**Background**

A rental firm hires out handling robots to glass works. Each hire lasts some months; then the unit goes by truck to the next hall, where a new crew treats it roughly. The firm needs a six-axis robot arm with a suction frame that takes upright panes from a rack and lays them flat on a cutting table. It is a mid-priced product, at 1,000 units a year.

**Goals**

- Carry 120 kg at the tool face, tool included.
- Handle panes of 2,240 x 2,070 x 5 mm, the line's only size, and lay them on a table 0.9 m high.
- Reach at least 2.1 m from the vertical axis to the wrist centre, and serve 270° around the foot.
- Swing a loaded half turn in 3.5 s.
- Land the pane's corners within 5 mm of their marks.
- Keep hold of the pane if power or air fails, and report when the grip is complete.
- Let any motor be changed in the hall without taking the arm down.
- Survive being driven past the end of its range.

**Constraints**

- Stand on a plot of 1.1 x 1.4 m, held by M16 floor anchors.
- Weigh no more than 2,000 kg complete, and lift on forks 160 mm wide and 60 mm thick.
- Tool face to ISO 9409-1-125, six M10, so that other tools fit.
- A separate controller cabinet supplies 200 V servo power, 90 V for brakes, 5 V for encoders and 24 V signals. The hall supplies air at 6 bar through a 12 mm hose.
- Glass dust settles everywhere, so bearings and gears must be kept clean.
- The robot works inside the site's fence.

The maker is a machine builder with machining, gear cutting, sheet metal, welding, heat treatment, moulding and paint in house. Foundries, forges, extruders and makers of drives, bearings and pneumatics supply it.

# The design

## What the pane asks of the arm

The pane weighs 2.24 × 2.07 × 0.005 × 2,500 = 58 kg, which leaves 62 kg for the tool. Suction plates 300 mm across hold the glass 570 mm ahead of the wrist centre. Tool and pane together weigh 119 kg, centred 0.52 m ahead of it.

The links are 900 mm for the lower arm and 1,300 mm for the forearm, whose centre line lies 270 mm above the elbow. The shoulder stands 270 mm ahead of the waist axis. With the arm 65° forward, reach is 270 + 815.7 + 1,327.7 = 2,413 mm.

## Where the heavy drives go

| Choice | Alternative | Why it loses |
|---|---|---|
| Elbow driven from the shoulder by crank and rod | Motor and reducer at the elbow | 78 kg × 9.81 × 0.816 m adds 620 N m to the shoulder |
| Wrist motors behind the elbow | Motors at the wrist | 71 kg × 9.81 × 1.6 m, as they now sit 0.3 m behind the elbow, adds 1,110 N m to an elbow load of 3,400 |
| Two spring balancers | No balancing | The shoulder needs about 4,550 N m against 4,500 rated |
| Cables up a hollow waist | Loop outside the base | It sweeps the floor through 270° |
| Aluminium frame tube | Steel, same sections | 20 kg of tube becomes 58 kg; the load passes 120 kg |

The parallelogram costs freedom: arm and crank must stay within 65° of each other.

## Torque, axis by axis

Link masses are estimates: wrist 100 kg, forearm with motors 210 kg, lower arm with balancers 250 kg.

| Axis | Static need, N m | Rated / peak, N m | Motor stall × ratio, N m | Motor speed, rpm |
|---|---|---|---|---|
| Waist | inertia only | 4,400 / 11,000 | 30 × 184 = 5,520 | 2,760 |
| Shoulder | 2,200 after springs, at about 47° of lean | 4,500 / 11,000 | 30 × 185 = 5,550 | 2,775 |
| Elbow | 3,400 before counterweight | 4,500 / 11,000 | 30 × 185 = 5,550 | 2,775 |
| Roll | 650, hand bent square | 905 / 2,060 | 9 × 150 = 1,350 | 3,000 |
| Bend | 650 | 780 / 1,950 | 9 × 120 = 1,080 | 2,400 |
| Twist | 60 | 410 / 1,025 | 9 × 88.5 = 797 | 2,655 |

Stall figures are before losses, and speeds are for one axis moving alone. The main axes turn at 90°/s, roll and bend at 120°/s, twist at 180°/s.

Each balancer spring has 15 mm wire and eight coils, about 34.6 N/mm. At 65° it is 178 mm short of its free length and pulls 6.15 kN on a 214 mm lever. Two give back about 2,600 N m.

## Castings that twist and bend

The waist twists the lower arm, so it is a closed box about 290 x 141 mm with 11 mm side walls. The full 4,400 N m gives 4.4e6 / (2 × 35,600 × 11) = 5.6 MPa there. The cable window is kept to 68 x 200 mm with R30 corners. Those corners, and the slot's, remain the weak place: an estimated 98 MPa at rated torque and 245 MPa in a hard stop, to be checked for fatigue, as the load reverses, and then tested.

The forearm is a 168 mm aluminium tube with an 11 mm wall. The nose bearing loads its end with 3.3 kN, so 3.3 kN × 0.82 m on 200,000 mm³ gives 14 MPa at the flange.

## Three shafts through one forearm

A 100 mm tube turns the wrist, a 35 mm hollow shaft drives bend, and a 20 mm shaft drives twist. The inner shaft turns at up to 1,810 rpm. Held only at its ends, 1,365 mm apart, it would whirl near 1,300 rpm. Two needle bushes inside the middle shaft cut the free span to 1,051 mm and raise that to about 2,190 rpm.

Gear teeth are hardened but not ground, so they need play. All these gears lie ahead of the reducers, which divide it.

## Holding glass when power fails

Sixteen plates hang on one vacuum line. The ejector's valve is open without power, so it goes on sucking; if air or hose is lost, a check valve at each plate keeps its vacuum. An uncovered plate stays open to the line, so the "held" signal at -0.6 bar comes only when all sixteen seal. The price is that panes under 2,194 x 2,024 mm can't be taken.

## Standing in a hired hall

At full reach the moment of arm and load about the waist is near 9,700 N m. The weight gives only 1,800 × 9.81 × 0.425 = 7,500 N m at the pallet's front edge, so anchoring is compulsory. Four angle tabs take the M16 anchors. Nine box-section feet leave fork openings 100 mm high.

## Materials and processes at 1,000 a year

| Pieces | Material | Process and what it asks |
|---|---|---|
| Base, outer clamp ring, shoulder motor plates | Cast iron | Sand cast; draft, machined seats |
| Turntable, turret, lower arm, elbow housing and lever, wrist housing | Ductile iron | Sand cast round cores; bores machined |
| Crank, counterweight | Cast steel | Sand cast; denser than iron, so the counterweight stays compact |
| Forearm, gear case, hand housing | Aluminium A356 | Sand cast; light, as the lower arm carries them |
| Link and balancer eyes | Cast steel | Investment cast, bored |
| Roll hub and neck | Steel S355 | Turned, welded to a tube, then finished true |
| Pins, stubs, cross shafts | 42CrMo4 | Turned, journals ground |
| Gears | 16MnCr5 | Hobbed or milled, case-hardened, bores ground |
| Turret, arm and elbow covers, valve bracket | Steel sheet and plate | Laser cut |
| Pallet, suction frame | Steel; aluminium | Cut or sawn, welded |
| Stop pads | NBR | Pressed |

Motors, reducers, bearings, seals, suction plates, valves and plugs are bought.

## Cables and hoses

The trunk is clamped with the waist at mid-range and twists 135° each way over 470 mm, or 287° a metre; its coder cables bear 378. Main motors get 10 mm² wires for 27 A, wrist motors 1.25 mm² for 8.2 A. No two plugs on one motor fit each other's socket. Hoses run outside, along a rod behind the elbow and a rail on the forearm. The hall's air hose hangs from that rod to the floor and follows the arm round; its slack and a guide for it are still to be settled.

## Assembly and getting a motor out

Base, waist reducer and turntable go together first, then waist motor and turret. Lower arm and crank enter as a pair between the turret's cheeks, before the shoulder reducers. The forearm is built on a bench and hung on two stubs. Rod, balancers, wrist, harness, covers and suction frame follow.

The brakes sit in the motors, so the arm is propped before one is taken out. The props are not drawn yet and must come with the robot before it is released: locks that hold arm and crank to the turret, the crank also when raised, and a stand for the suction frame. Their loads have to be worked out. Shoulder and wrist motors come off outward after four screws. For the waist motor, a bolted sill between the cheeks comes out and the crank is raised; the motor then lifts 80 mm, leans back and leaves.

## Check against the brief

| Target | Verdict |
|---|---|
| 120 kg | To be tested: frame and pane come to 119 kg, and near 120 with the hoses, so they must be weighed |
| Pane size | Met: it covers all plates, with 23 mm to spare at each edge |
| Table at 0.9 m | Met: arm 30° forward, forearm 30.5° down and bend 59.5° of 120° put the glass there, with the wrist 2 m out |
| Upright panes | Within reach: the same pose with the bend 30.5° up holds the pane upright, its lower edge 0.36 m above the floor; the rack's height must be asked |
| Reach 2.1 m | Met: 2,413 mm |
| 270° | Met: 135° each way, and no more, for the reason under Overrun |
| Half turn in 3.5 s | Met by estimate: 2,200 kg m² × 1.57 / 4,400 = 0.8 s, plus 2 s |
| Corners within 5 mm | To be tested; 0.06 rad of play ahead of the twist reducer / 59 × 1.58 m gives 1.6 mm, to which the reducers' own play and the bending of arm and frame must be added |
| Hold and report | Report met, at -0.6 bar; holding without air to be tested for leakage |
| Motor change | Missed until the props named under Assembly exist: each motor has a way out, but only with the arm propped |
| Overrun | Missed on roll and twist, which have neither switch nor end stop; before release each needs a cushioned end stop that allows more than a full turn and bears peak torque on top of a loaded blow at full speed. The rest to be tested: at peak torque the waist needs 14° to brake from full speed at full reach, and has 23.5° between switch and buffer, where a range of 300° would leave 8.5°. That braking takes 0.3 s, so the cabinet is set to brake with the motor when a switch trips, and to cut servo power 0.5 s after the trip; if the drive itself has failed, buffers and pads bear its push for that time, and the pads of bend and of the parallelogram, which have no switch, bear it until the amplifier trips on overload; the test must cover both. Shoulder and elbow have only 2° between switch and pad, so the blow on their pads must be calculated first |
| Plot | Met: 930 x 1,200 mm with tabs |
| Anchors | M16 holes provided; the pull in an emergency stop has to be worked out, then pull-out on site tested |
| 2,000 kg | Not shown yet: 1,500 to 1,600 kg of arm plus 250 kg of pallet and frame make up to 1,850 kg, but these are estimates; to be weighed before release |
| Forks | Met: narrowest opening 240 x 100 mm |
| Truck and rough crews | Open: a folded pose that stands unanchored, lashing points and road shocks need working out |
| Tool face | Met: ISO pattern, six M10 on 125 mm, with 80 mm pilot and 10 mm pin hole |
| Supplies | Met: 200 V motors, 90 V brakes, 5 V pulse coders, 24 V valve and switches, 6 bar ejector |
| Dust | Lip seals and sealed bearings; to be tested |
| Mid price | Not costed; parts and work must be priced, and the firm asked for its limit |

Two further trade-offs: crank and sleeve are reamed together and must be replaced as a pair, and hand-picked shims set the bearings and mitre gears.

design.py (build123d, millimetres) builds the pieces and their assembly, and ends with product, the parts list, where each made piece names the folder of its shop programs. Its other words: bodies: what moves as one, the first standing still; joins: how the copies of a body hold; joints: a tree, each at 0 in the pose drawn; loops: pins that close a linkage; couples: gears, screws, belts and cables; springs: their two ends; cables: drawn only; order: each copy with the way it comes from, and how far; show: about six seconds of the product at work; stands: false if it is held, hung or bolted down; mounted: what a wall, door or bench holds; yearly: how many are made in a year; spec: the ratings, loads, sizes and flows of such a product; drives: what moves each axis; tools: tool points with their payload; harnesses: wires and cables with their ends, holds and runs, cut to length; tolerances: datums, sizes and fits that matter, by piece. Part 1 of 5:

FILE: design.py
"""Each large casting is drawn in the frame of its link: x forward, y along the shoulder axis (near side negative), z up.
Turned pieces, motors and reducers are drawn along their own z."""

import math
from collections import defaultdict, namedtuple
from contextlib import contextmanager
from functools import cache

from build123d import *


def polar(radius, angle, centre=(0, 0)):
    return centre[0] + radius * math.cos(math.radians(angle)), centre[1] + radius * math.sin(math.radians(angle))


def ring(d, count, start=0, centre=(0, 0)):
    """Evenly spaced points on a bolt circle."""
    return [polar(d / 2, start + k * 360 / count, centre) for k in range(count)]


def grid(us, vs):
    return [(u, v) for u in us for v in vs]


Bolts = namedtuple("Bolts", "points m length grip norm", defaults=["ISO4762"])  # grip: what lies under the head
Bearing = namedtuple("Bearing", "bore outside width")
Round = namedtuple("Round", "start outside inside", defaults=[()])  # steps: (diameter, z at which it ends)
Gear = namedtuple("Gear", "module teeth start end")
Key = namedtuple("Key", "width height seat")  # DIN 6885 A; seat: depth in the shaft
Motor = namedtuple("Motor", "body cap cap_flats")
Reducer = namedtuple("Reducer", "body height flange flange_from flange_to output spigot input port", defaults=[None])  # port: a grease hole through the case

CENTRE = [(0, 0)]
PITCH = {3: 0.5, 4: 0.7, 5: 0.8, 6: 1, 8: 1.25, 10: 1.5, 12: 1.75, 16: 2, 20: 2.5}
CLEARANCE = {3: 3.4, 4: 4.5, 5: 5.5, 6: 6.6, 8: 9, 10: 11, 12: 13.5, 16: 17.5, 20: 22}
COUNTERBORE = {5: 10, 6: 11, 8: 15, 10: 18, 12: 20, 16: 26, 20: 33}
HEAD = {3: (5.5, 2.5), 4: (7, 3), 5: (8.5, 4), 6: (10, 5), 8: (13, 6), 10: (16, 8), 12: (18, 10), 16: (24, 14), 20: (30, 17)}  # across, key
LEAD = 0.8  # lead-in chamfer of seats and spigots
EASE, EASE_ANGLE = 1, 30  # cone on which an O-ring, a lip or a bearing goes into a deeper step
EASE_LENGTH = EASE / math.tan(math.radians(EASE_ANGLE))
DRAFT = 1.1
PRESS = 0.04  # interference of a made pin or bush in a made bore
GEAR_PRESS = 0.03  # interference of a keyed gear's ground bore
TIGHT = 0.02  # mean interference of a bearing's ring, on a ground journal or in a ground or fine-bored seat
SNUG = 0.01  # mean interference of a needle bearing's outer ring (M7), and mean play of an inner ring that is pushed on by hand (g5)
SLIP, MILLED_SLIP = 0.04, 0.12  # play of a pilot in a ground or bored seat and in a milled one, taken off the spigot
GREASE_PLUG, GREASE_WAY, GREASE_TAP = Bolts(CENTRE, 8, 10, 0, "ISO7380"), 6.8, 12
FLUSH_PLUG = 8  # length of the socket plugs, which lie level with the casting
DOWEL, SMALL_DOWEL, DOWEL_ROOM = (10, 20), (6, 16), 5  # room: how far a blind hole runs past its dowel
DIAMOND_LAND = 2  # the second dowel of a pair bears on two lands, across the line to the first
PILOT_ZONE, DOWEL_ZONE = 0.03, 0.02  # positions of the tool's pilot and of the dowel hole beside it
MARK = (3.4, 2)  # witness marks: a spot on each side of a joint, in line at the axis's zero
ZERO_PIN = 8  # a pin of this size drops through two reamed holes at the zero of shoulder and elbow

# ---------------------------------------------------------------- skeleton and pose
FLOOR = 120
SHOULDER_X, SHOULDER_Z = 270, 1000
ARM, CRANK, OFFSET, FOREARM, HAND = 900, 410, 270, 1300, 260
WAIST, SHOULDER, TILT, ROLL, BEND, TWIST = -8, 22, 24, -28, -20, 25.5  # TILT: the forearm below level, and the crank behind above it
RANGES = {"waist": (-135, 135), "shoulder": (-50, 65), "crank": (-25, 110), "roll": (-240, 240), "bend": (-120, 120), "twist": (-270, 270)}
WAIST_ZERO = 90  # in the middle of its range the arm stands over the stop post
FOLD = 67.5  # how far the parallelogram leans either way before its pads meet the arm; the controller stops it 2.5 degrees sooner
OVERRUN, TO_PAD = 1.5, 3.5  # degrees past its range at which a main axis trips its switch, and at which shoulder and crank meet their pads
ARM_STOPS, CRANK_STOP = (RANGES["shoulder"][0] - TO_PAD, RANGES["shoulder"][1] + TO_PAD), RANGES["crank"][0] - TO_PAD

# ---------------------------------------------------------------- pallet
DECK, DECK_CENTRE, DECK_THICK = (930, 960), (-40, -10), 20
FOOT = (150, 100, 5)
TAB_WIDTH, TAB_LEG, TAB_THICK, TAB_HOLE, TAB_HOLE_X = 80, 120, 12, CLEARANCE[16], 42  # angle 120 x 120 x 12, for an M16 anchor

# ---------------------------------------------------------------- base (z from its underside)
BASE_HALF, BASE_CORNER, BASE_FOOT = 415, 120, 25
DRUM_D, DRUM_TOP, BASE_WALL = 720, 238, 13
BOX_HALF, BOX_REACH, BOX_FACE = 162, 392, 386
BOSS_D, BOSS_TOP = 652, 276
NIP = 0.2  # both rings of the waist bearing stand this far out of their seats, so that the clamp rings bear on them
BOSS_FACE = BOSS_TOP - NIP
WELL_D, WELL_FLOOR, WELL_THICK = 476, 172, 22
STRAP_Y, STRAP_TOP = 125, 16  # cast bar for the first cable clamp
BOX_WINDOW, BOX_MIDDLE = (262, 166), 132
BOX_COVER = (316, 204)
BASE_COVER_DEPTH = 34
PANEL_THICK = 4
FLOOR_BOLTS = Bolts(grid((-265, 265), (-340, 340)) + grid((-340, 340), (-265, 265)), 20, 45, BASE_FOOT, "ISO4017")
FLOOR_HOLE = CLEARANCE[20]
SETTING_HOLES = grid((-350, 350), (-225, -190, 190, 225))  # for the pins that set the base on its site
BLANK_SCREWS = Bolts(grid((-135, 135), (-320,)) + grid((-320, 320), (-135, 135)), 10, 12, 0, "ISO7380")
BASE_COVER_SCREWS = Bolts(grid((-145, 145), (-89, 89)), 6, 45, BASE_COVER_DEPTH, "ISO10642")
COVER_PLUG = Bolts([(-90, 0)], 8, 10, 0, "ISO7380")
PANEL_SCREWS = Bolts(BASE_COVER_SCREWS.points, 6, 12, PANEL_THICK)
AIR_COCKS = [(-352, 62), (-352, 108)]  # spare inlets that stay shut: the ejector takes its air from the hall's hose
EARTH_AT, EARTH_D, EARTH_COLLAR = (-80, STRAP_Y), 6, 6  # stud on the bar
# Bulkhead housings on the connector panel, size 24 B for power and 16 B for signals: place, cut-out, screws
SOCKETS = {
    "Panel socket": ((-95, -5), (36, 112), Bolts(grid((-16, 16), (-65, 65)), 4, 8, 4)),
    "Signal socket": ((-35, -5), (36, 86), Bolts(grid((-16, 16), (-51.5, 51.5)), 4, 8, 4)),
}
BOARD, BOARD_AT, BOARD_THICK, BOARD_LIFT = (116, 140), (62, 0), 1.6, 10  # junction board
BOARD_SCREWS = Bolts(grid((-53, 53), (-65, 0, 65)), 3, 6, BOARD_THICK)

# ---------------------------------------------------------------- waist
WAIST_BEARING, WAIST_SEAL, PIPE_SEAL = Bearing(400, 510, 40), Bearing(440, 480, 20), Bearing(85, 100, 9)
WAIST_REDUCER = Reducer(330, 148, 400, 105, 133, 290, 140, 100)
WAIST_CASE_BOLTS = Bolts(ring(368, 12, 15), 12, 35, 15)
WAIST_OUTPUT_BOLTS = Bolts(ring(230, 12, 15), 16, 50, 26)
OUTER_RING_D, OUTER_RING_THICK, COLLAR_D, COLLAR_TOP = 660, 18, 520, 32
OUTER_RING_BOLTS = Bolts(ring(612, 24, 15), 10, 35, OUTER_RING_THICK, "ISO10642")
INNER_RING, INNER_RING_THICK = (344, 420), 12
INNER_RING_BOLTS = Bolts(ring(372, 18, 10), 10, 30, INNER_RING_THICK)
STOP_BACK, STOP_THICK, STOP_REACH, STOP_ANGLE = 384, 46, 82, 20  # the buffers meet the post 25 degrees past the range, which leaves room to brake
STOP_FOOT, STOP_TOE, STOP_WAIST, STOP_HEAD = (304, 28), (34, 74), (200, 88), 68
STOP_BOLTS, STOP_BOSS = Bolts(grid((-135, 135), (326, 358)), 16, 50, 24), 38
WAIST_SHIM = Bearing(140.4, 288, 1)  # picked to the measured gap, so that the bearing and not the reducer carries the arm
BEARING_GREASE_ANGLE, WELL_PLUG_AT = 142.5, (222, 0)  # grease in and out of the waist bearing
SHEAR_DOWEL, DOWEL_DEPTH = (12, 40), 26
SWITCH_D, SWITCH_PITCH, SWITCH_LENGTH, SWITCH_GAP, SWITCH_RADIUS, SWITCH_ANGLE = 12, 1, 80, 2, 222, 15
SWITCH_RECESS = (30, 8)  # cored pocket for the lock nut, which leaves 12 of thread for a plug that goes 9 over it
WAIST_SWITCHES = [polar(SWITCH_RADIUS, s * SWITCH_ANGLE) for s in (-1, 1)]
LUG_R, LUG_HALF, LUG_RELIEF = 234, 180 - RANGES["waist"][1] - OVERRUN - SWITCH_ANGLE, 1.5
WEB_UNDER, WEB_THICK, TABLE_WELL = 305, 26, 410
WAIST_PLATE_D, WAIST_PLATE_THICK, WAIST_PLATE_PLAY = 464, 20, 0.2
WAIST_PLATE_BOLTS = Bolts(ring(438, 6, 30), 8, 25, 11)
CENTRE_GEAR, WAIST_PINION = Gear(3, 60, 0, 30), Gear(3, 30, 32, 62)
CENTRE_GEAR_Z, WAIST_MOTOR_X = 381, 135
CENTRE_GEAR_BOLTS = Bolts(ring(122, 6), 8, 30, 20)
SEAL_TRACK = Bearing(75, PIPE_SEAL.bore, 35)  # hardened ring on the pipe, against the motor plate; the lip runs on it at 6 m/s
CABLE_PIPE, PIPE_NOSE = Bearing(68, SEAL_TRACK.bore + PRESS, 295), (71, 8)  # the nose is a cone that finds the reducer's bore
PIPE_SHANK, PIPE_JOURNAL = 74.5, WAIST_PLATE_THICK + SEAL_TRACK.width

# ---------------------------------------------------------------- turntable and turret (z from the base's underside)
TABLE_D, SKIRT_D, SKIRT_FROM, SKIRT_TO, TABLE_TOP = 550, 566, 299, 342, 450
TABLE_WALL, TABLE_ROOF = 17, 404
DOG_HOLES, DOG_HOLES_Z = 36, 322  # M6, for the cams of a user's zone switches
DRAIN_PLUG, DRAIN_Z = Bolts(CENTRE, 10, 12, 0, "ISO7380"), 356
FILL_AT = (-246, 0)  # nipple on the turret's flange, which feeds the waist gears
LEVEL_ANGLE, LEVEL_Z = 120, 416  # plug above the gears: it vents them and shows when they are covered
ZERO_LINE_AT, ZERO_LINE = (0, -SKIRT_D / 2 - 1), (4, 12)
FLANGE_TOP, STEP_D, STEP_TOP = 472, 460, 550
TURRET_HALF, CHEEK_INSIDE, CHEEK_FACE, CHEEK_R, TURRET_WALL = 229, 174, 232, 178, 15
TURRET_SIDE = [(-19, FLANGE_TOP - 10), (382, FLANGE_TOP - 10), (382, 816), (416, 818), (516, 916, 10), (516, 1014, 10), (460, 1090, 10), (400, 1106), (120, 1098), (11, 846, 60), (-19, 786, 60)]
TURRET_ROOM = [(-2, 486, 8), (364, 486, 8), (364, 812, 8), (10, 812, 8), (-2, 780)]
SHELF_TOP, SHELF_PAD_X = 954, 486
TURRET_GAP = [(-60, 734), (364, 734), (364, 830, 8), (405, 840, 8), (478, 912, 10), (445, 936, 6), (445, SHELF_TOP), (560, SHELF_TOP), (560, 1300), (-60, 1300)]
CHEEK_POCKET = [(458, 974, 6), (499, 974, 6), (499, 1008, 6), (450, 1074, 6), (440, 1066, 3), (458, 1020, 40)]
BRIDGE = (266, 306, 806, 830)  # cast bar for a cable clamp and two switches, whose ends stand 12 or more under it for their plugs
# The sill carries the rear pads of crank and arm, and lies on two ledges that take their blow. With its two screws out it is drawn off backward;
# the waist motor then rises 80, leans back 25 degrees and leaves between the cheeks, under the raised crank
SILL_X, SILL_PADS = -205, (-25, 96)  # along the crank as it meets them
SILL, SILL_AHEAD = (90, 312, 40), 15  # flat bar 90 x 40; its middle lies ahead of the pads
SILL_BOLTS = Bolts(grid((28,), (-140, 140)), 12, 60, SILL[2])
LEDGE_FROM, LEDGE_THICK, LEDGE_WEB = 122, 36, 60  # one core forms both, so they lie in one plane
LINTEL_BEVEL = [(-26, 680), (0, 680), (0, 725)]  # eases the rear window's upper edge where the trunk fans out
TRUNK_BAR = (32, 44, 632, 668)  # cast bar for the clamp above the waist
ARM_SWITCHES, DOG_RADII = [(288, 85), (288, 0)], (158, 126)  # shoulder, crank
FRONT_FACE, FRONT_MIDDLE, FRONT_COVER, FRONT_WINDOW = 386, 598, (372, 236), (320, 184)
REAR_FACE, REAR_MIDDLE, REAR_COVER, REAR_WINDOW = -38, 636, (396, 148), (344, 104)
COVER_THICK = 3
FRONT_COVER_SCREWS = Bolts(grid((-172, 172), (-104, 104)), 6, 12, COVER_THICK)
REAR_COVER_SCREWS = Bolts(grid((-186, 186), (-62, 62)), 6, 12, COVER_THICK)
TURRET_BOLTS = Bolts([polar(255, s * a) for a in (78, 107, 136, 165) for s in (1, -1)], 12, 45, FLANGE_TOP - TABLE_TOP, "ISO10642")
TURRET_FLOOR_BOLTS = Bolts([polar(255, s * a) for a in (12, 25) for s in (1, -1)], 12, 60, TURRET_ROOM[0][1] - TABLE_TOP)  # driven from above, between the ledges
TURRET_DOWELS = [polar(255, s * 57) for s in (1, -1)]
BATTERY_AT, BATTERY_WINDOW = (279, 576), 84
BATTERY_SCREWS = Bolts(grid((-42, 42), (-61, 61)), 6, 12, 3)
LID_SCREWS = Bolts([(-36, 0), (36, 0)], 4, 25, 14, "ISO7380")
OPTION_PAD, OPTION_AT = (40, 92), (286, 731)
OPTION_SCREWS = Bolts([(286, 707), (286, 755)], 8, 10, 0, "ISO7380")
GROMMET_AT, GROMMET_HOLE, GROMMET_BORE = (58, 778), 44, 14
BUFFER_AT, BUFFER_HALF, BUFFER = (-328, 410), 20, (58, 50)

# ---------------------------------------------------------------- motors: 176 flange, 114.3 pilot, four M12 on 200
MOTOR_FLATS, MOTOR_PILOT, MOTOR_FLANGE, MOTOR_SHAFT = 176, 114.3, 18, 32
MAIN_MOTOR, WRIST_MOTOR = Motor(232, 78, 168), Motor(290, 48, 156)
END_BELL, END_BELL_EDGE, MOTOR_SEAM = 22, 3.5, 1.5
MOTOR_BOLTS = Bolts(ring(200, 4, 45), 12, 35, MOTOR_FLANGE)
MOTOR_SHOULDER, PINION_LENGTH, PINION_HUB = 6, 62, 52
MOTOR_KEY, SMALL_KEY = Key(10, 8, 5), Key(6, 6, 3.5)
PLUGS = {"Main power plug": (44, 38, 70, 56), "Power plug": (36, 28, 62, 44), "Small plug": (26, 20, 40, 32), "Brake plug": (22, 16, 40, 32)}  # nut, thread, rise, reach

# ---------------------------------------------------------------- shoulder
HUB_FACE, HUB_R, MOTOR_FACE = 160, 146, 290
SHOULDER_REDUCER = Reducer(262, 98, 316, 72, 98, 226, 70, 56)
SHOULDER_CASE_BOLTS = Bolts(ring(290, 8), 12, 35, 13)
SHOULDER_OUTPUT_BOLTS = Bolts(ring(170, 10), 16, 100, 76)
PLATE_D, PLATE_TOP, PLATE_PAD = 344, 280, 250
PLATE_BOLTS = Bolts(ring(290, 8, 22.5), 12, 65, 42)
PLATE_NIPPLE, PLATE_PLUG = polar(104, 10), polar(108, 112)  # grease in and out
PLATE_PULLERS = ring(290, 2)  # M8
CRANK_BEARING = Bearing(140, 190, 32)  # 32928
CRANK_HALF, CRANK_SEAT = 40, 60
SPACER_SEAL, SLEEVE_SEAL = Bearing(150, 180, 12), Bearing(200, 250, 15)
HUB_GREASE_ANGLE, HUB_NIPPLE_Y, HUB_PLUG_Y = 130, 58, 138  # the grease goes in behind one seal, through both bearings, and out before the other
SLEEVE_SHIM = Bearing(70.4, 198, 1)  # picked to the gap that is left between the two reducers
SLEEVE_BOLTS = Bolts(ring(106, 8), 16, 120, 96)
SLEEVE_DOWELS = ring(106, 2, 22.5) + ring(106, 2, -22.5)  # reamed through the crank into the sleeve, which stay a pair
SLEEVE_LENGTH = HUB_FACE - CRANK_HALF - SLEEVE_SHIM.width
CRANK_SLEEVE = Round(-6, [(70 - SLIP, 0), (140 + TIGHT, 84), (152, 94), (SLEEVE_SEAL.bore, SLEEVE_LENGTH)], [(40, 114), (70, SLEEVE_LENGTH)])
CRANK_SPACER = Round(0, [(SPACER_SEAL.bore, CRANK_SEAT - CRANK_HALF)], [(140.2, CRANK_SEAT - CRANK_HALF)])
RETAINER, RETAINER_THICK = (178, 248), 8
CRANK_SHIM = Bearing(178, 189.5, 0.5)  # picked to set the preload
RETAINER_BOLTS = Bolts(ring(220, 6, 30), 8, 20, RETAINER_THICK, "ISO10642")

# ---------------------------------------------------------------- lower arm (z from the shoulder axis)
ARM_HALF, ARM_FRONT, ARM_BACK, ARM_WALL = 145, 79, -62, 11
FORK_INSIDE, FORK_FACE, FORK_R, FORK_FLOOR = 109, 180, 95, 750
ARM_SIDE = [(ARM_BACK, 100), (ARM_FRONT, 100), (ARM_FRONT, ARM), (-80, ARM), (-80, 760, 200), (ARM_BACK, 660, 200)]
ARM_ROOM = [(-48, 160, 8), (66, 160, 8), (66, 736, 8), (16, 736, 8), (-48, 580, 8)]
FORK_GAP = [(ARM_BACK - 2, 579), (6, FORK_FLOOR), (130, FORK_FLOOR), (130, 1030), (-130, 1030), (-130, 579)]
HUB_SLOT, HUB_SLOT_TOP, HUB_INSIDE = (-125, 44), 352, 134  # room for the crank, the cables and the valve of the folded arm
HUB_SLOT_R = 30  # the slot's upper corners, which the waist's torque loads both ways
ARM_HEEL = (-232, 26, -125, 60)  # meets the sill's pad: its tip and the depth there, its root and the depth there
ARM_BOSSES, ARM_BOSS_D, ARM_BOSS_FACE = grid((-122, 122), (310, 783)), 24, 82  # M10, for a user's hose clamps
FORK_NIPPLE_ANGLE, FORK_NIPPLE_Y = -10, 125
SHOULDER_ZERO_AT, ELBOW_ZERO_AT = (36, 180), (0, 85)  # on the far side, from each axis
BAND_FACE, BAND_HALF, BAND_FROM, BAND_TO = 86, 70, 240, 748
ARM_WINDOW, ARM_WINDOW_R = (68, 200), 30  # it opens only the two clamps, so that the arm is a closed box above them
ARM_COVER_SCREWS = Bolts(grid((-54, 54), (257, 401, 543, 687, 736)), 6, 12, COVER_THICK)
ARM_CLAMPS = (385, 510)  # on the rear wall, behind the window
BRACKET_FACE, BRACKET_THICK = 162, 40
BRACKET_SIDE = [(-70, -32, 12), (70, -32, 12), (70, 62, 8), (-70, 62, 8)]
BRACKET_BOLTS = Bolts(grid((-53, 53), (-10, 42)), 10, 45, 29)

# ---------------------------------------------------------------- crank, counterweight and link rod (x from the shoulder axis)
CLEVIS_UNDER, NECK_UNDER = -72, -66
CRANK_NECK = [(0, NECK_UNDER), (0, 60), (-150, -2, 80), (-285, 22), (-330, 0), (-330, -55), (-240, NECK_UNDER)]
CRANK_BODY = [(-317, 36, 5), (-450, 91, 20), (-510, 82, 5), (-555, 142, 8), (-650, 175, 30), (-742, 184, 12), (-734, -78, 10), (-697, -106, 10), (-502, -103, 8), (-420, -42, 8), (-357, -44, 8)]
CRANK_CHEEK = [(-285, 22), (-317, 36), (-540, 126, 30), (-625, 135, 20), (-640, -60, 30), (-390, CLEVIS_UNDER, 30), (-300, -50, 20)]
WEIGHT_SIDE = [(-740, 184, 10), (-746, 160), (-734, -78, 10), (-697, -106, 10), (-534, -105, 6), (-501, -55, 6), (-436, -54, 5), (-705, 168, 20)]
BODY_FACE, WEIGHT_FACE = 162, 270
CLEVIS_GAP, CLEVIS_FAR, CLEVIS_NEAR = 30, 70, 70
WEIGHT_BOLTS = Bolts([(-695, 100), (-695, -55), (-675, 22)], 20, 140, 108)
WEIGHT_EYE = Pos(-720, -54, 175) * Rot(0, 25, 0)  # M12, for a lifting eye
CRANK_PAD_AT, CRANK_PAD_SEAT = (-422, 79.4), (140, 54)
ROD_BEARING, ROD_TUBE, ROD_EYE_D, ROD_EYE_WIDTH, ROD_NECK = Bearing(30, 55, 34), (60, 40, 4), 84, 44, 90
EYE_SEATS = [(ROD_BEARING.outside - TIGHT, (ROD_EYE_WIDTH + ROD_BEARING.width) / 2), (48, ROD_EYE_WIDTH)]
CIRCLIP, CIRCLIP_GROOVE = Bearing(49, 58, 2), 2.15  # DIN 472 for a bore of 55
ROD_PIN = Round(-69, [(20, -49), (16.4, -44), (30 + TIGHT, ROD_BEARING.width / 2), (40 - SLIP, 86)])
ROD_PIN_FLATS = (32, 72)  # across, from
ROD_SPACER = Round(0, [(38 + PRESS, 28)], [(30 + TIGHT + SLIP, 28)])  # pressed into the near cheek; the pin clamps the bearing against it
PIN_SEATS, PIN_TAP = [(40, CLEVIS_FAR + 32), (38, CLEVIS_FAR + 45)], 33
STOP_PAD, SMALL_PAD = (120, 50, 25), (80, 30, 18)
# The screws' heads lie 15 and 10 under the rubber's face, which is the pads' stroke
STOP_PAD_SCREWS, SMALL_PAD_SCREWS = Bolts([(-35, 0), (35, 0)], 8, 16, 5, "ISO7380"), Bolts([(-22, 0), (22, 0)], 6, 12, 4, "ISO7380")
PAD_SLEEVE, SMALL_PAD_SLEEVE = (Bearing(screws.m + 0.2, screws.m + 2, screws.grip) for screws in (STOP_PAD_SCREWS, SMALL_PAD_SCREWS))

# ---------------------------------------------------------------- balancers (z from the upper pivot)
BALANCER_Y, LOW_PIVOT, HIGH_PIVOT = 251, 216, 736
CAN_D, CAN_BORE, CAN_TOP, CAN_LENGTH, CAN_LID = 168, 144, -62, 366, 12
CAN_PILOT = 147
CAN_SCREWS = Bolts(ring(157, 6), 6, 25, CAN_LID)
EYE_D, EYE_WIDTH, EYE_BEARING = 72, 34, Bearing(30, 47, 30)  # NA6906
EYE_SEAT = [(EYE_BEARING.outside - SNUG, EYE_WIDTH)]  # takes 0.007 of the needles' 0.020 to 0.045 of clearance
EYE_BOLT, EYE_TAP = Bolts(CENTRE, 16, 35, 15), 30
SPRING_WIRE, SPRING_D, SPRING_COILS, SPRING_FREE = 15, 138, 8, 370
BALANCER_HEAD = Round(-3, [(CAN_PILOT - SLIP, 0), (CAN_D, CAN_LID)], [(CLEARANCE[EYE_BOLT.m], CAN_LID)])
BALANCER_FOOT = Round(0, [(CAN_D, CAN_LID), (CAN_BORE - 0.2, CAN_LID + 4), (60, 64)], [(40, 64)])
BALANCER_TUBE = Round(0, [(CAN_D, CAN_LENGTH)], [(CAN_BORE, CAN_LENGTH - 5), (CAN_PILOT, CAN_LENGTH)])
GUIDE_BUSH = Round(0, [(40 + PRESS, 64), (48, 68)], [(30, 68)])
SPRING_DISC = Round(-12, [(100, 46), (CAN_BORE - 1, 56)], [(20.5, 0), (80, 56)])
BALANCER_ROD = Round(-23, [(EYE_BOLT.m, -5), (13, 0), (29.88, 310), (16.4, 315), (20, 350)])
PIVOT_SEAT = 36
PIVOT_PIN = Round(-42, [(PIVOT_SEAT + PRESS, 0), (40, 2), (35, 4), (EYE_BEARING.bore - SNUG, 34)])  # the cap clamps the inner ring against its shoulder
THRUST_RING = Round(-2, [(EYE_BEARING.outside - 0.3, 0), (54, 1.7)], [(40.6, 1.7)])  # one on each side keeps eye and outer ring in place, with 0.3 of play
PIVOT_CAP = Round(0, [(35, 4), (56, 16)])
PIVOT_SCREW = Bolts(CENTRE, 10, 30, 16, "ISO10642")

# ---------------------------------------------------------------- elbow (x and z from the elbow axis)
ELBOW_HALF, ELBOW_INSIDE, ELBOW_BACK, ELBOW_BOSS_R = 105, 62, -95, 90
ELBOW_SIDE = [(ELBOW_BACK, -52), (-60, -62), (76, -46), (167, 44, 14), (167, 200), (10, 200), (10, 98), (ELBOW_BACK, 98)]
ELBOW_GAP = [(-130, -130), (200, -130), (200, 44), (150, 44), (150, 122, 10), (22, 122, 8), (22, 104), (-130, 104)]
ELBOW_BLANKS = GREASE_PLUG._replace(points=[(148, 80), (148, 62)])  # shut the holes for a user's hose clamp
CASE_FLANGE_D, CASE_FLANGE, BARREL, BARREL_END = 330, 20, (276, 252), 195
CASE_BOLTS = Bolts([polar(150, 90 + s * a) for a in (28, 70, 110, 128) for s in (1, -1)], 10, 35, CASE_FLANGE)
ELBOW_BEARING, ELBOW_SEAL = Bearing(60, 95, 23), Bearing(80, 100, 7)  # 32012
ELBOW_SHIM, END_CAP = Bearing(60, 75, 0.5), (80, 8)  # the shim is picked to set the preload
# The cone slides on its stub, so stub and shim draw out through the seal and leave the bearing in place.
# Grease runs from the fork's nipple by the stub's groove and drillings to the end cap, through the rollers, and out before the seal
STUB_GROOVE, STUB_FLANGE = (76, 8), 162
ELBOW_STUB = Round(70, [(60 - SNUG, 93 + ELBOW_SHIM.width), (80 - SLIP, FORK_NIPPLE_Y - STUB_GROOVE[1] / 2), (STUB_GROOVE[0], FORK_NIPPLE_Y + STUB_GROOVE[1] / 2), (80 - SLIP, STUB_FLANGE), (150, 179.5)])
ELBOW_OUTLET_ANGLE, ELBOW_OUTLET_Y = -75, 93.5
STUB_BOLTS, STUB_JACKS = Bolts(ring(118, 6, 30), 10, 25, 7), ring(118, 2)  # two M8 draw the stub when its shim is changed
ELBOW_COVER_D, ELBOW_COVER_THICK = 190, 5
ELBOW_COVER_SCREWS = Bolts(ring(171, 3), 5, 12, ELBOW_COVER_THICK, "ISO10642")
LEVER_SIDE = [(-105, -45), (-105, 66), (-400, 66), (-400, -45)]
LEVER_END = [(-352, -52, 6), (-352, 84, 6), (-462, 62, 8), (-462, -62, 8)]
LEVER_FLANGE, LEVER_TOP, LEVER_TUNNEL = 25, 70, (108, 82)
LEVER_BOLTS = Bolts(grid((-86, 86), (-26, 46)), 16, 50, LEVER_FLANGE)  # the lever is bolted on so that the flange can be faced
LEVER_DOWELS = grid((-86, 86), (10,))
LEVER_PADS, LEVER_CLAMP_X = grid((-255,), (-52, 52)), -185
VALVE_BRACKET = [(-420, 60, 8), (-430, 114), (-470, 114), (-480, 72, 10), (-530, 82, 10), (-540, 114), (-574, 114), (-566, -141, 8), (-410, -90, 8)]
VALVE_BRACKET_THICK, BRACKET_SPACER = 8, Bearing(9, 18, 16)
VALVE_BRACKET_SCREWS = Bolts([(-446, 36), (-446, -38)], 8, 35, VALVE_BRACKET_THICK)
VALVE_SCREWS = Bolts([(-556, -70), (-556, -120)], 5, 16, VALVE_BRACKET_THICK)
SUPPORT_ROD, SUPPORT_FROM, SUPPORT_TO = (25, 2.5), -826, -40

# ---------------------------------------------------------------- gear case and forearm (x from the elbow axis, y and z from the roll axis)
WRIST_MOTOR_X, MOTOR_PLATE, WRIST_CENTRES = -130, 22, 130
WRIST_MOTORS = {"roll": (-WRIST_CENTRES, 0), "bend": (0, WRIST_CENTRES), "twist": (WRIST_CENTRES, 0)}
CASE_PLATE = [(-258, 0, 16), (-132, -126, 16), (132, -126, 16), (258, 0, 16), (0, 258, 16)]
WRIST_WHEEL = Gear(2, 78, 0, 14)
WRIST_PINIONS = {"roll": Gear(2, 52, 52, 66), "bend": Gear(2, 52, 35, 49), "twist": Gear(2, 52, 18, 32)}
ROLL_REDUCER, ROLL_FACE = Reducer(198, 88, 240, 68, 88, 170, 80, 70, 54), 82
ROLL_CASE_BOLTS = Bolts(ring(220, 12, 15), 8, 25, 11)
ROLL_OUTPUT_BOLTS = Bolts(ring(130, 10), 8, 30, 16)
ROLL_WHEEL_BOLTS = Bolts(ring(84, 6), 6, 16, 7)
TUBE_D, TUBE_WALL, FOREARM_END, FOREARM_FLANGE, FOREARM_PILOT, FOREARM_SPIGOT = 168, 11, 1055, 18, 176, 6
FOREARM_BOLTS = Bolts(ring(220, 12, 15), 12, 40, FOREARM_FLANGE)
NOSE_BEARING, NOSE_SEAL = Bearing(110, 140, 16), Bearing(110, 140, 12)  # 61822
ROLL_HUB = Round(0, [(150, 16), (100, 50), (89.8, 58)], [(80, 6), (70, 58)])
ROLL_TUBE, ROLL_TUBE_FROM, ROLL_TUBE_TO = (100, 5), ROLL_FACE + 50, 985
ROLL_NECK = Round(-8, [(89.8, 0), (100, 30), (118, 41), (110 + TIGHT, 140)], [(68, 133), (70, 140)])
NECK_BOLTS, NECK_DOWEL = Bolts(ring(90, 12), 8, 30, 16), [polar(45, 15)]
MIDDLE_SHAFT, INNER_SHAFT = (35, 26 - TIGHT), 20  # ground shafting
MIDDLE_WALL, BUSH_SEAT = 4.7, 150
MIDDLE_BEARING, INNER_BEARING, NEEDLE_BUSH = Bearing(35, 55, 10), Bearing(20, 32, 7), Bearing(20, 26, 16)
SHIM, SUPPORT_RING, MIDDLE_SHIM = Bearing(20, 28, 0.5), Bearing(20, 28, 2), Bearing(35, 45, 1)
# A bearing in the bend pinion's nose locates the inner shaft, whose rear end floats. An end screw clamps mitre gear, shim, rings and bearing against a circlip.
PILOT_BEARING, PILOT_RINGS = Bearing(20, 42, 8), 3  # 16004
SHAFT_CLIP, PILOT_CLIP, CLIP_PLAY = Bearing(19, 25, 1.2), Bearing(36.5, 44.5, 1.75), 0.1  # DIN 471 for 20, DIN 472 for 42
END_WASHER = Bearing(6.5, 26, 3)
END_SCREW, END_GAP = Bolts(CENTRE, 6, 16, END_WASHER.width), 1  # gap: the shaft ends short of the gear's face
CASE_NIPPLE, CASE_PLUG = (-25, -85), Bolts([(25, -85)], 8, 10, 0, "ISO7380")  # grease inlet and drain
CASE_LOBE, CASE_WALL, CASE_VENT_X = 150, 13, -78  # an outlet above each pinion vents the case and draws the new grease through that mesh
CASE_MOUTH, CASE_PILOT = 206, [(ROLL_REDUCER.flange, 8)]
INNER_SEATS = [(INNER_BEARING.outside - TIGHT, INNER_BEARING.width + 1), (29, INNER_BEARING.width + 3)]  # the shaft may lie 1.8 further back
INNER_RACE, OUTER_RACE = INNER_BEARING._replace(outside=26), INNER_BEARING._replace(bore=26)
RAIL, RAIL_FROM, RAIL_TO, RAIL_SEAT = (25, 25, 2), 290, 1005, 96
RAIL_SCREWS = Bolts([(380, 0), (720, 0)], 8, 16, RAIL[2])
COUPLING, COUPLING_X = (60, 68, 26), 965
COUPLING_SCREWS = Bolts([(-18, 0), (18, 0)], 6, 12, RAIL[2])

# ---------------------------------------------------------------- wrist and hand (from the wrist centre)
WRIST_BACK, WRIST_FLANGE_D, WRIST_BORE, PAD_FLAT = -155, 156, 104, 66
WRIST_PILOT, WRIST_SEAT = [(112, 7)], [(WRIST_BORE, 32)]
WRIST_FLANGE = Round(-5, [(70 - SLIP, 0), (WRIST_FLANGE_D, 20), (112 - MILLED_SLIP, 26), (70, 102)], [(46, 92), (55 - TIGHT, 102)])
WRIST_BOLTS = Bolts([polar(68, a + b) for a in (0, 180) for b in (-42, -14, 14, 42)], 8, 30, 20)
WRIST_DOWEL = [(68, 0)]
WRIST_PLUG_ANGLES = (-82, -32)
WRIST_TOP, WRIST_UNDER, WRIST_HALF = -79, 61, 60
WRIST_HEAD = [(0, WRIST_TOP), (62, WRIST_TOP), (71, -62), (76, 8), (88, 30), (105, 46), (104, WRIST_UNDER), (0, WRIST_UNDER)]
BEND_REDUCER = Reducer(180, 72, 222, 54, 72, 160, WRIST_BORE, 40)
BEND_CASE_BOLTS = Bolts(ring(202, 10), 8, 25, 10)
BEND_OUTPUT_BOLTS = Bolts([polar(66, s * a) for a in (18, 54, 90, 126) for s in (1, -1)], 10, 75, 60)
BEND_BARREL_D, BEND_FROM, BEND_TO = 252, 63, 140
BARREL_NOTCH = (84, 12, 106)  # wide, deep, from the axis
BEND_COVER = Round(-2, [(223.8, 0), (BEND_BARREL_D, 8)])
BEND_COVER_SCREWS = Bolts(ring(238, 6, 30), 5, 16, 8, "ISO10642")
BEND_PLUG = Bolts([(-100, 0)], 8, 10, 0, "ISO7380")  # lets the wrist's old grease out
BIG_MITRE, SMALL_MITRE = (3, 30, 12), (3, 20, 10)  # module, teeth, face width
BIG_MITRE_BACK, WHEEL_MITRE_BACK, SMALL_MITRE_BACK = 73, 58, 37.5  # hub ends, from the apex; the shims behind them are picked to set each mesh
TRAIN_STEP, TRAIN_FLOOR, TRAIN_UNDER, TRAIN_TOP, TRAIN_R = 64, -96, -81, -130, 60
FLOOR_STOCK, FLOOR_SPOTS = 2, [(0, 101), (2 * TRAIN_STEP, 101), (TRAIN_STEP, 32)]  # spot faces of the cartridges and the idler pin: x, diameter
PULLER_HOLES = [(0, -62), (0, 62)]  # M8, in the bolted wheels
TRAIN_GEAR, IDLER = Gear(2, 24, 8, 22), Gear(2, 40, 0, 14)
TRAIN_COVER_SCREWS = Bolts(grid((-44, 172), (-44, 44)) + grid((TRAIN_STEP,), (-62, 62)), 6, 16, 6)
TRAIN_NIPPLES = grid((14,), (-40, 40))
CARTRIDGE = Round(SMALL_MITRE_BACK, [(56, 52), (70 + TIGHT, 96), (100, 104)], [(42 - TIGHT, 49.5), (36, 92), (42 - TIGHT, 104)])
CARTRIDGE_SEATS = [(70 + TIGHT + SLIP, depth) for depth in (15, 48)]
CARTRIDGE_SCREWS = Bolts(ring(85, 4, 45), 6, 20, 8)
CROSS_SHAFT = Round(23, [(20 + TIGHT / 2, 49.5), (25, 92), (20 + TIGHT / 2, 126)])
CROSS_BEARING, TRUNNION_BEARING = Bearing(20, 42, 12), Bearing(70, 100, 16)  # 6004, 61914
IDLER_PIN = Round(-14, [(16 + PRESS, 0), (25, 17), (20 + TIGHT / 2, 33.5)])
TWIST_REDUCER, TWIST_FACE = Reducer(150, 62, 220, 4, 22, 130, 36, 40, 52), 234
TWIST_CASE_BOLTS = Bolts(ring(190, 10), 8, 25, 9)
TWIST_OUTPUT_BOLTS = Bolts(ring(60, 8), 10, 25, 9)
BEND_INPUT, TWIST_INPUT = (-3, -22, -18), (69, 83, 69.5)  # shoulder, end and key of the input shafts
MITRE_DOME_R, TWIST_OUTLET_ANGLE, TWIST_OUTLET_Y = 46, 112, -14
TWIST_BARREL = [(0, 128), (44, 128), (78, 140), (110, 170), (110, 212), (0, 212)]
TOOL_FLANGE = Round(0, [(220, HAND - TWIST_FACE)], [(36, 20), (80, HAND - TWIST_FACE)])  # ISO 9409-1-125-6-M10
TOOL_BOLTS, TOOL_DOWEL = Bolts(ring(125, 6, 30), 10, 25, 10), [(62.5, 0)]

# ---------------------------------------------------------------- suction frame (x from the wrist centre)
# Aluminium tube keeps the whole tool to 61 kg. The pane covers all 16 cups with 20 to spare: 2240 x 2070 of 5 mm glass weigh 58 kg
TOOL_ADAPTER = Round(-5, [(80 - SLIP, 0), (146, 10), (104, 34), (160, 62)], [(60, 62)])
TOOL_HUB = Round(-5, [(60 - SLIP, 0), (166, 24), (150, 48), (60 - SLIP, 53)], [(44, 53)])
HUB_DOWEL, HUB_DOWEL_AT, HUB_PLATE_BORE = (10, 70), [(0, 42)], 60.1  # one dowel clocks adapter, hub and plate
HUB_PLATE, HUB_PLATE_X, HUB_PLATE_THICK = (400, 300), 370, 15
HUB_BOLTS = Bolts(ring(125, 6), 12, 80, TOOL_HUB.outside[2][1] + HUB_PLATE_THICK)
POST, POST_LENGTH = (40, 40, 5), 570  # a wall thick enough to be welded to the hub plate
UPRIGHT, UPRIGHT_LENGTH, UPRIGHTS = (40, 40, 2), 1780, (-1000, -570, -170, 170, 570, 1000)
BEAM, BEAM_LENGTH, BEAMS = (50, 50, 2), 2060, (-865, 110, 865)
BRACE, BRACE_FROM, BRACE_TO = (30, 30, 2), (190, 255), (1000, 865)
CUP_D, CUP_DROP, CUP_COLUMNS = 300, 82, (-950, -520, -210, 210, 520, 950)
END_CUPS = [(1, 1), (1, 5), (2, 0)]  # row and column of the last cup on each line of hose
CUP_BRACKET_WIDTH, CUP_BRACKET_LEGS, CUP_BRACKET_THICK, CUP_BRACKET_BEND = 50, (165, 52), 5, 7.5
CUP_HOLE_X = 63
MANIFOLDS = (-195, 195)
MANIFOLD_SCREWS = Bolts([(0, -22), (0, 22)], 6, 16, POST[2])

# ---------------------------------------------------------------- cable clamps
CLAMP_RISE, CLAMP_LENGTH, TRUNK_BORE, BRANCH_BORE = 36, 30, 31, 22
CLAMP_SCREWS = Bolts([(0, -24), (0, 24)], 6, 20, 12)  # they hold the lower half; the upper one is latched over the harness


# ================================================================ features, each worked on the piece that is being built
WAYS = {"+X": (1, 0, 0), "-X": (-1, 0, 0), "+Y": (0, 1, 0), "-Y": (0, -1, 0), "+Z": (0, 0, 1), "-Z": (0, 0, -1)}
BOTH_SIDES = (("-Y", -1), ("+Y", 1))
HERE = Location()
CUT = Mode.SUBTRACT
STANDING, HANGING = (Align.CENTER, Align.CENTER, Align.MIN), (Align.CENTER, Align.CENTER, Align.MAX)


def side(way, level, u=0, v=0):
    """A place on the face that looks along way; u and v lie on the two other axes, in the order x, y, z."""
    origin = [u, v]
    origin.insert("XYZ".index(way[1]), level)
    return Plane(tuple(origin), x_dir=(0, 1, 0) if way[1] == "X" else (1, 0, 0), z_dir=WAYS[way]).location


def spots(way, level, points, centre=(0, 0)):
    return [side(way, level, u + centre[0], v + centre[1]) for u, v in points]


def radial(d, z, angles):
    return [Rot(0, 0, a) * side("+X", d / 2, 0, z) for a in angles]


def on_rim(radius, angle, y, lean=DRAFT):
    """A place on a round casting about y that narrows by lean as it leaves y = 0; the angle runs from x toward z."""
    return Rot(0, -angle, 0) * Pos(radius - abs(y) * math.tan(math.radians(lean)), y) * Rot(0, 0, lean if y >= 0 else -lean) * side("+X", 0)


def outline(points):
    """A sketch through (u, v) corners; a third number rounds that corner."""
    area = sum(a[0] * b[1] - a[1] * b[0] for a, b in zip(points, points[1:] + points[:1]))
    with BuildSketch() as sketch:
        Polygon(*[p[:2] for p in points[:: 1 if area > 0 else -1]], align=None)
        for p in points:
            if len(p) > 2:
                fillet(sketch.vertices().sort_by_distance((p[0], p[1], 0))[0], p[2])
    return sketch.sketch


def panel(size, radius, centre=(0, 0)):
    with BuildSketch() as sketch, Locations(centre):
        RectangleRounded(*size, radius)
    return sketch.sketch


def disc(d, centre=(0, 0)):
    with BuildSketch() as sketch, Locations(centre):
        Circle(d / 2)
    return sketch.sketch


def prism(sketch, axis, start, end, mode=Mode.ADD, taper=0):
    """Extrudes a sketch of (u, v) along X, Y or Z; with taper it narrows from start to end."""
    plane = {"X": Plane.YZ.offset(start), "Y": Plane.XZ.offset(-start), "Z": Plane.XY.offset(start)}[axis]
    forward = (end > start) == (axis != "Y")
    with BuildPart() as body:
        extrude(plane * sketch, abs(end - start), taper=taper)
        if not forward:
            mirror(about=plane, mode=Mode.REPLACE)
    add(body.part, mode=mode)


def slab(sketch, near, far, edge=0, axis="Y"):
    """A cast body, drafted both ways from the parting in the middle, with rounded edges."""
    with BuildPart() as body:
        for level in (-near, far):
            if level:
                prism(sketch, axis, 0, level, taper=DRAFT)
        if edge:
            ends = body.faces().sort_by(getattr(Axis, axis))
            fillet([e for face, level in ((ends[0], near), (ends[-1], far)) if level for e in face.edges()], edge)
    add(body.part)


def spin(points, at=HERE, mode=Mode.ADD):
    """Revolves a half section of (r, z) about the z of a place."""
    revolve(at * (Plane.XZ * outline(points)), Axis.Z.located(at), mode=mode)


def half_section(start, outside, inside=(), edge=LEAD):
    """The (r, z) corners of a stepped round body, with all its outer corners chamfered."""

    def corners(steps):
        levels = [start] + [z for _, z in steps]
        return [(d / 2, z) for (d, _), pair in zip(steps, zip(levels, levels[1:])) for z in pair]

    raw = list(dict.fromkeys(corners(outside) + corners(inside or [(0, outside[-1][1])])[::-1]))
    points = []
    for before, corner, after in zip(raw[-1:] + raw, raw, raw[1:] + raw[:1]):
        a, p, b = Vector(before), Vector(corner), Vector(after)
        size = min(edge, round((p - a).length / 3, 1), round((b - p).length / 3, 1))
        if size and corner[0] > 0 and (p - a).cross(b - p).Z > 0:
            points += [tuple(p + (q - p).normalized() * size)[:2] for q in (a, b)]
        else:
            points.append(corner)
    return points


def turned(start, outside, inside=(), at=HERE, mode=Mode.ADD, edge=LEAD):
    spin(half_section(start, outside, inside, edge), at, mode)


def bore(at, steps, eased=False):
    """A stepped seat, (diameter, depth from the face), with a lead-in at its mouth; eased: and a cone at each deeper step."""
    points, top = [(0, 0)], 0
    for k, (d, depth) in enumerate(steps):
        wide, long = (EASE * eased, EASE_LENGTH * eased) if k else (LEAD, LEAD)
        points += [(d / 2 + wide, -top), (d / 2, -top - long), (d / 2, -depth)]
        top = depth
    spin(list(dict.fromkeys(points)) + [(0, -top)], at, CUT)


def post(places, d, height, mode=Mode.ADD):
    with Locations(*places):
        Cylinder(d / 2, height, align=STANDING, mode=mode)


def drill(places, d, depth):
    with Locations(*places):
        Cylinder(d / 2, depth, align=HANGING, mode=CUT)


def block(xs, ys, zs, mode=Mode.ADD):
    with Locations((sum(xs) / 2, sum(ys) / 2, sum(zs) / 2)):
        Box(abs(xs[1] - xs[0]), abs(ys[1] - ys[0]), abs(zs[1] - zs[0]), mode=mode)


def tap(way, level, bolts, centre=(0, 0), depth=None, at=HERE):
    """The tapped holes of a bolted joint; blind ones run three and a half pitches past the tip."""
    drill([at * p for p in spots(way, level, bolts.points, centre)], bolts.m, depth or bolts.length - bolts.grip + 3.5 * PITCH[bolts.m])


def clear(way, level, bolts, thick=None, centre=(0, 0)):
    """The plain holes of a bolted joint, from the joint's face outward, with the seats of the heads."""
    thick = thick or bolts.grip
    places = spots(way, level, bolts.points, centre)
    post(places, CLEARANCE[bolts.m], thick, CUT)
    heads = [p * Pos(0, 0, bolts.grip) for p in places]
    if bolts.norm == "ISO10642":
        with Locations(*heads):
            Cone(bolts.m / 2, 1.12 * bolts.m, 0.62 * bolts.m, align=HANGING, mode=CUT)
    elif thick > bolts.grip:
        post(heads, COUNTERBORE[bolts.m], thick - bolts.grip, CUT)


def dowel_holes(way, level, points, dowel):
    drill(spots(way, level, points), dowel[0], dowel[1] / 2 + DOWEL_ROOM)


def grease_ways(ways):
    """Ports of nipples and plugs, each (place, depth): the tap drill runs on into the grease room."""
    for at, depth in ways:
        drill([at * Pos(0, 0, 1)], GREASE_PLUG.m, GREASE_TAP + 1)
        drill([at], GREASE_WAY, depth)


def keyway_top(d, key):
    return d / 2 + key.height - key.seat + 0.3


def keyway(d, key, start, end):
    block((0, keyway_top(d, key)), (-key.width / 2, key.width / 2), (start, end), CUT)


def keyseat(d, key, start, end, mode=CUT, height=None):
    """A round-ended seat along z on the +x side of a shaft, or the key that stands in it."""
    with BuildSketch() as slot, Locations((0, (start + end) / 2)):
        SlotOverall(abs(end - start), key.width, rotation=90)
    prism(slot.sketch, "X", d / 2 - key.seat, d / 2 - key.seat + (height or key.height), mode)


BACKLASH = 0.15  # room for the hardening of flanks that are hobbed and not ground


def gap_flank(module, teeth, steps=6):
    """One flank of a tooth gap that is centred on +x, from the root out past the tip: (radius, angle in radians)."""
    pitch, pressure = module * teeth / 2, math.radians(20)
    base, root = pitch * math.cos(pressure), pitch - 1.25 * module
    involute = lambda r: math.tan(a := math.acos(min(base / r, 1))) - a
    half = math.pi / 2 / teeth + BACKLASH / 2 / pitch - involute(pitch)
    low = max(base, root)
    radii = [low + (pitch + 1.1 * module - low) * k / steps for k in range(steps + 1)]
    return [(r, half + involute(r)) for r in [root] * (root < base) + radii]

def spur_teeth(gear):
    """Cuts the gaps of an involute spur gear; a tooth is centred on +x."""
    flank = [polar(r, math.degrees(a)) for r, a in gap_flank(gear.module, gear.teeth, 2)]
    with BuildSketch() as gap:
        with BuildLine():
            ThreePointArc(*flank[-3:])
            if len(flank) > 3:
                Line(*flank[:2])
            mirror(about=Plane.XZ)
            for x, y in (flank[0], flank[-1]):
                ThreePointArc((x, y), (math.hypot(x, y), 0), (x, -y))
        make_face()
    with BuildPart() as cutter:
        extrude(Pos(0, 0, gear.start) * gap.sketch, gear.end - gear.start, dir=(0, 0, 1))
    with PolarLocations(0, gear.teeth, 180 / gear.teeth):
        add(cutter.part, mode=CUT)


def tip_d(gear):
    return gear.module * (gear.teeth + 2)


def mitre_flank(module, teeth):
    """One flank of a mitre gear's gap on its back cone, from root to tip; the apex is the origin."""
    pitch, points = module * teeth / 2, []
    for r, angle in gap_flank(module, teeth * math.sqrt(2), 4):
        rise = (r - pitch * math.sqrt(2)) / math.sqrt(2)
        points.append(Vector(pitch + rise, r * angle + 0.06, pitch - rise))
    return [points[0], points[-3], points[-1]]


def mitre_blank(mitre, bore_d, hub_d, back, seat=None):
    """Half section of a mitre gear; z runs from the apex toward the hub. seat: diameter and floor of a bearing's seat in its nose."""
    module, teeth, width = mitre
    pitch, slant = module * teeth / 2, module / math.sqrt(2)
    inner = 1 - width / (pitch * math.sqrt(2))
    tip, heel = (pitch + slant, pitch - slant), (pitch - 2.2 * slant, pitch + 2.2 * slant)
    toe = (inner * (pitch - 1.25 * slant), inner * (pitch + 1.25 * slant))
    nose = [(bore_d / 2, seat[1]), (seat[0] / 2, seat[1]), (seat[0] / 2, toe[1] + 0.5), (seat[0] / 2 + 0.5, toe[1])] if seat else [(bore_d / 2, toe[1])]
    return [*nose, toe, (inner * tip[0], inner * tip[1]), tip, heel, (hub_d / 2, heel[1]), (hub_d / 2, back), (bore_d / 2 + 0.5, back), (bore_d / 2, back - 0.5)]


def mitre_gear(mitre, bore_d, hub_d, back, seat=None):
    module, teeth, _ = mitre
    blank, flank = mitre_blank(mitre, bore_d - GEAR_PRESS, hub_d, back, seat), mitre_flank(module, teeth)
    sections = []
    for size in (0.68, 1.06):
        left = [p * size for p in flank]
        right = [Vector(p.X, -p.Y, p.Z) for p in left]
        with BuildLine() as rim:
            ThreePointArc(*left)
            Line(left[2], right[2])
            ThreePointArc(*right[::-1])
            Line(right[0], left[0])
        sections.append(Face(Wire(rim.edges())))
    with BuildPart() as gap:
        loft(sections, ruled=True)
    with BuildPart() as piece:
        spin(blank)
        with PolarLocations(0, teeth, 180 / teeth):
            add(gap.part, mode=CUT)
        keyway(bore_d, SMALL_KEY, blank[0][1], back)
    return piece.part


def plain_round(shape):
    with BuildPart() as piece:
        turned(*shape)
    return piece.part


def bolted_shim(size, bolts):
    with BuildPart() as piece:
        turned(0, [(size.outside, size.width)], [(size.bore, size.width)], edge=0)
        clear("+Z", 0, bolts, size.width)
    return piece.part


def box_tube(size, length):
    """Welded box section along z, from 0."""
    with BuildSketch() as section:
        RectangleRounded(size[0], size[1], 2 * size[2])
        RectangleRounded(size[0] - 2 * size[2], size[1] - 2 * size[2], size[2], mode=CUT)
    extrude(section.sketch, length)


def angle_strip(width, legs, thick, radius):
    """A strip bent square, its heel on the y axis: one leg lies along +x, the other stands along +z."""
    prism(outline([(0, 0, radius + thick), (legs[0], 0), (legs[0], thick), (thick, thick, radius), (thick, legs[1]), (0, legs[1])]), "Y", -width / 2, width / 2)


# ================================================================ pallet
def make_pallet_deck():
    with BuildPart() as piece:
        extrude(panel(DECK, 5, DECK_CENTRE), DECK_THICK)
        tap("+Z", DECK_THICK, FLOOR_BOLTS, depth=DECK_THICK)
    return piece.part


def make_pallet_foot():
    with BuildPart() as piece:
        box_tube(FOOT, FLOOR - DECK_THICK)
    return piece.part


def make_floor_tab():
    with BuildPart() as piece:
        extrude(outline([(0, 0), (TAB_LEG, 0), (TAB_LEG, TAB_THICK), (TAB_THICK, TAB_THICK), (TAB_THICK, TAB_LEG), (0, TAB_LEG)]), TAB_WIDTH)
        drill([side("-Y", 0, TAB_HOLE_X, TAB_WIDTH / 2)], TAB_HOLE, TAB_THICK)
    return piece.part


# ================================================================ base
BASE_SEATS = [(WAIST_BEARING.outside - TIGHT, WAIST_BEARING.width - NIP), (WELL_D, BOSS_FACE - WELL_FLOOR), (WAIST_REDUCER.body, BOSS_FACE - WELL_FLOOR + WELL_THICK)]
BOSS_DRAFT = 2


def on_boss(angle, z):
    return Rot(0, 0, angle) * Pos(BOSS_D / 2, 0, DRUM_TOP) * Rot(0, -BOSS_DRAFT, 0) * side("+X", 0, 0, z - DRUM_TOP)


BEARING_GREASE = [(on_boss(BEARING_GREASE_ANGLE, BOSS_TOP - 17.5), 74)]  # ends at the groove of the bearing's outer ring


@cache
def base_skin():
    cut = BASE_HALF - BASE_CORNER
    with BuildPart() as skin:
        corners = [(BASE_HALF, cut), (cut, BASE_HALF), (-cut, BASE_HALF), (-BASE_HALF, cut)]
        extrude(outline([(s * x, s * y, 20) for s in (1, -1) for x, y in corners]), BASE_FOOT, taper=3)
        extrude(disc(DRUM_D), DRUM_TOP, taper=DRAFT)
        for size in ((2 * BOX_REACH, 2 * BOX_HALF), (2 * BOX_HALF, 2 * BOX_REACH)):
            extrude(panel(size, 12), DRUM_TOP, taper=DRAFT)
        prism(disc(BOSS_D), "Z", DRUM_TOP, BOSS_FACE, taper=BOSS_DRAFT)
        with BuildPart(mode=Mode.PRIVATE) as rib:
            loft([Pos(0, 0, BASE_FOOT) * panel((170, 26), 6, (405, 0)), Pos(0, 0, DRUM_TOP) * panel((52, 18), 6, (346, 0))], ruled=True)
        with PolarLocations(0, 4, 45):
            add(rib.part)
        for s in (1, -1):  # square seats for the cover and the panel
            block((-200, 200), (s * BOX_FACE, s * 400), (BASE_FOOT + 3, BOSS_TOP), CUT)
    return skin.part


@cache
def base_room():
    roof = DRUM_TOP - 16
    with BuildPart() as room:
        with BuildSketch() as plan:
            Circle(DRUM_D / 2 - 4 - BASE_WALL)
            for turn in (0, 90):
                RectangleRounded(2 * (BOX_FACE - BASE_WALL), 2 * BOX_HALF - 52, 12, rotation=turn)
        extrude(amount=roof)
        post([Pos(0, 0, WELL_FLOOR - WELL_THICK)], WELL_D + 2 * BASE_WALL + 2, 100, CUT)
        post(spots("+Z", WELL_FLOOR - WELL_THICK, WAIST_SWITCHES), *SWITCH_RECESS)
        block((-400, 400), (STRAP_Y - 20, STRAP_Y + 20), (0, STRAP_TOP), CUT)
        for x, y in STOP_BOLTS.points:  # the roof is thicker under the stop post
            block((x - 22, x + 22), (y - 22, y + 22), (DRUM_TOP - STOP_BOSS, DRUM_TOP), CUT)
    return room.part


def make_base():
    with BuildPart() as piece:
        add(base_skin())
        add(base_room(), mode=CUT)
        bore(side("+Z", BOSS_FACE), BASE_SEATS, eased=True)
        for way, s in BOTH_SIDES:
            prism(panel(BOX_WINDOW, 16, (0, BOX_MIDDLE)), "Y", s * BOX_FACE, s * (BOX_FACE - BASE_WALL - 8), CUT)
            tap(way, s * BOX_FACE, BASE_COVER_SCREWS, (0, BOX_MIDDLE))
        drill(spots("+Z", BASE_FOOT, FLOOR_BOLTS.points), FLOOR_HOLE, BASE_FOOT)
        drill(spots("+Z", BASE_FOOT, SETTING_HOLES), CLEARANCE[12], BASE_FOOT)
        tap("+Z", BOSS_FACE, OUTER_RING_BOLTS)
        tap("+Z", DRUM_TOP, BLANK_SCREWS)
        tap("+Z", WELL_FLOOR, WAIST_CASE_BOLTS, depth=WELL_THICK)
        tap("+Z", DRUM_TOP, STOP_BOLTS)
        tap("+Z", WELL_FLOOR, GREASE_PLUG, WELL_PLUG_AT, WELL_THICK)
        grease_ways(BEARING_GREASE)
        drill([on_boss(WAIST_ZERO - 90, BOSS_TOP - 8)], *MARK)
        drill(spots("+Z", WELL_FLOOR, WAIST_SWITCHES), SWITCH_D, WELL_THICK)
        drill([side("+Z", STRAP_TOP, *EARTH_AT)], EARTH_D, STRAP_TOP)
        tap("+Z", STRAP_TOP, CLAMP_SCREWS, depth=STRAP_TOP, at=Pos(0, STRAP_Y) * Rot(0, 0, 90))
        drill(air_cock_places(), 12, 30)
    return piece.part


def air_cock_places():
    """On the drafted left wall of the near box."""
    return [Pos(-BOX_HALF, y, 0) * Rot(0, DRAFT, 0) * side("-X", 0, 0, z) for y, z in AIR_COCKS]


@cache
def base_cover_skin():
    with BuildPart() as skin:
        slab(panel(BOX_COVER, 10), 0, BASE_COVER_DEPTH, 4, "Z")
    return skin.part


@cache
def base_cover_room():
    with BuildPart() as room:
        with BuildSketch() as plan:
            RectangleRounded(BOX_COVER[0] - 12, BOX_COVER[1] - 12, 5)
            with Locations(*BASE_COVER_SCREWS.points):
                Circle(13, mode=CUT)
        extrude(amount=BASE_COVER_DEPTH - 6, taper=2)
    return room.part


def make_base_cover():
    with BuildPart() as piece:
        add(base_cover_skin())
        add(base_cover_room(), mode=CUT)
        clear("+Z", 0, BASE_COVER_SCREWS, BASE_COVER_DEPTH)
        tap("+Z", BASE_COVER_DEPTH, COVER_PLUG)
    return piece.part


def make_connector_panel():
    with BuildPart() as piece:
        extrude(panel(BOX_COVER, 10), PANEL_THICK)
        clear("+Z", 0, PANEL_SCREWS)
        for centre, cutout, screws in SOCKETS.values():
            extrude(panel(cutout, 2, centre), PANEL_THICK, mode=CUT)
            tap("+Z", PANEL_THICK, screws, centre, PANEL_THICK)
        tap("+Z", PANEL_THICK, BOARD_SCREWS, BOARD_AT, PANEL_THICK)
    return piece.part


def make_junction_board():
    with BuildPart() as piece:
        Box(*BOARD, BOARD_THICK, align=STANDING)
        drill(spots("+Z", BOARD_THICK, BOARD_SCREWS.points), 3.2, BOARD_THICK)
    return piece.part
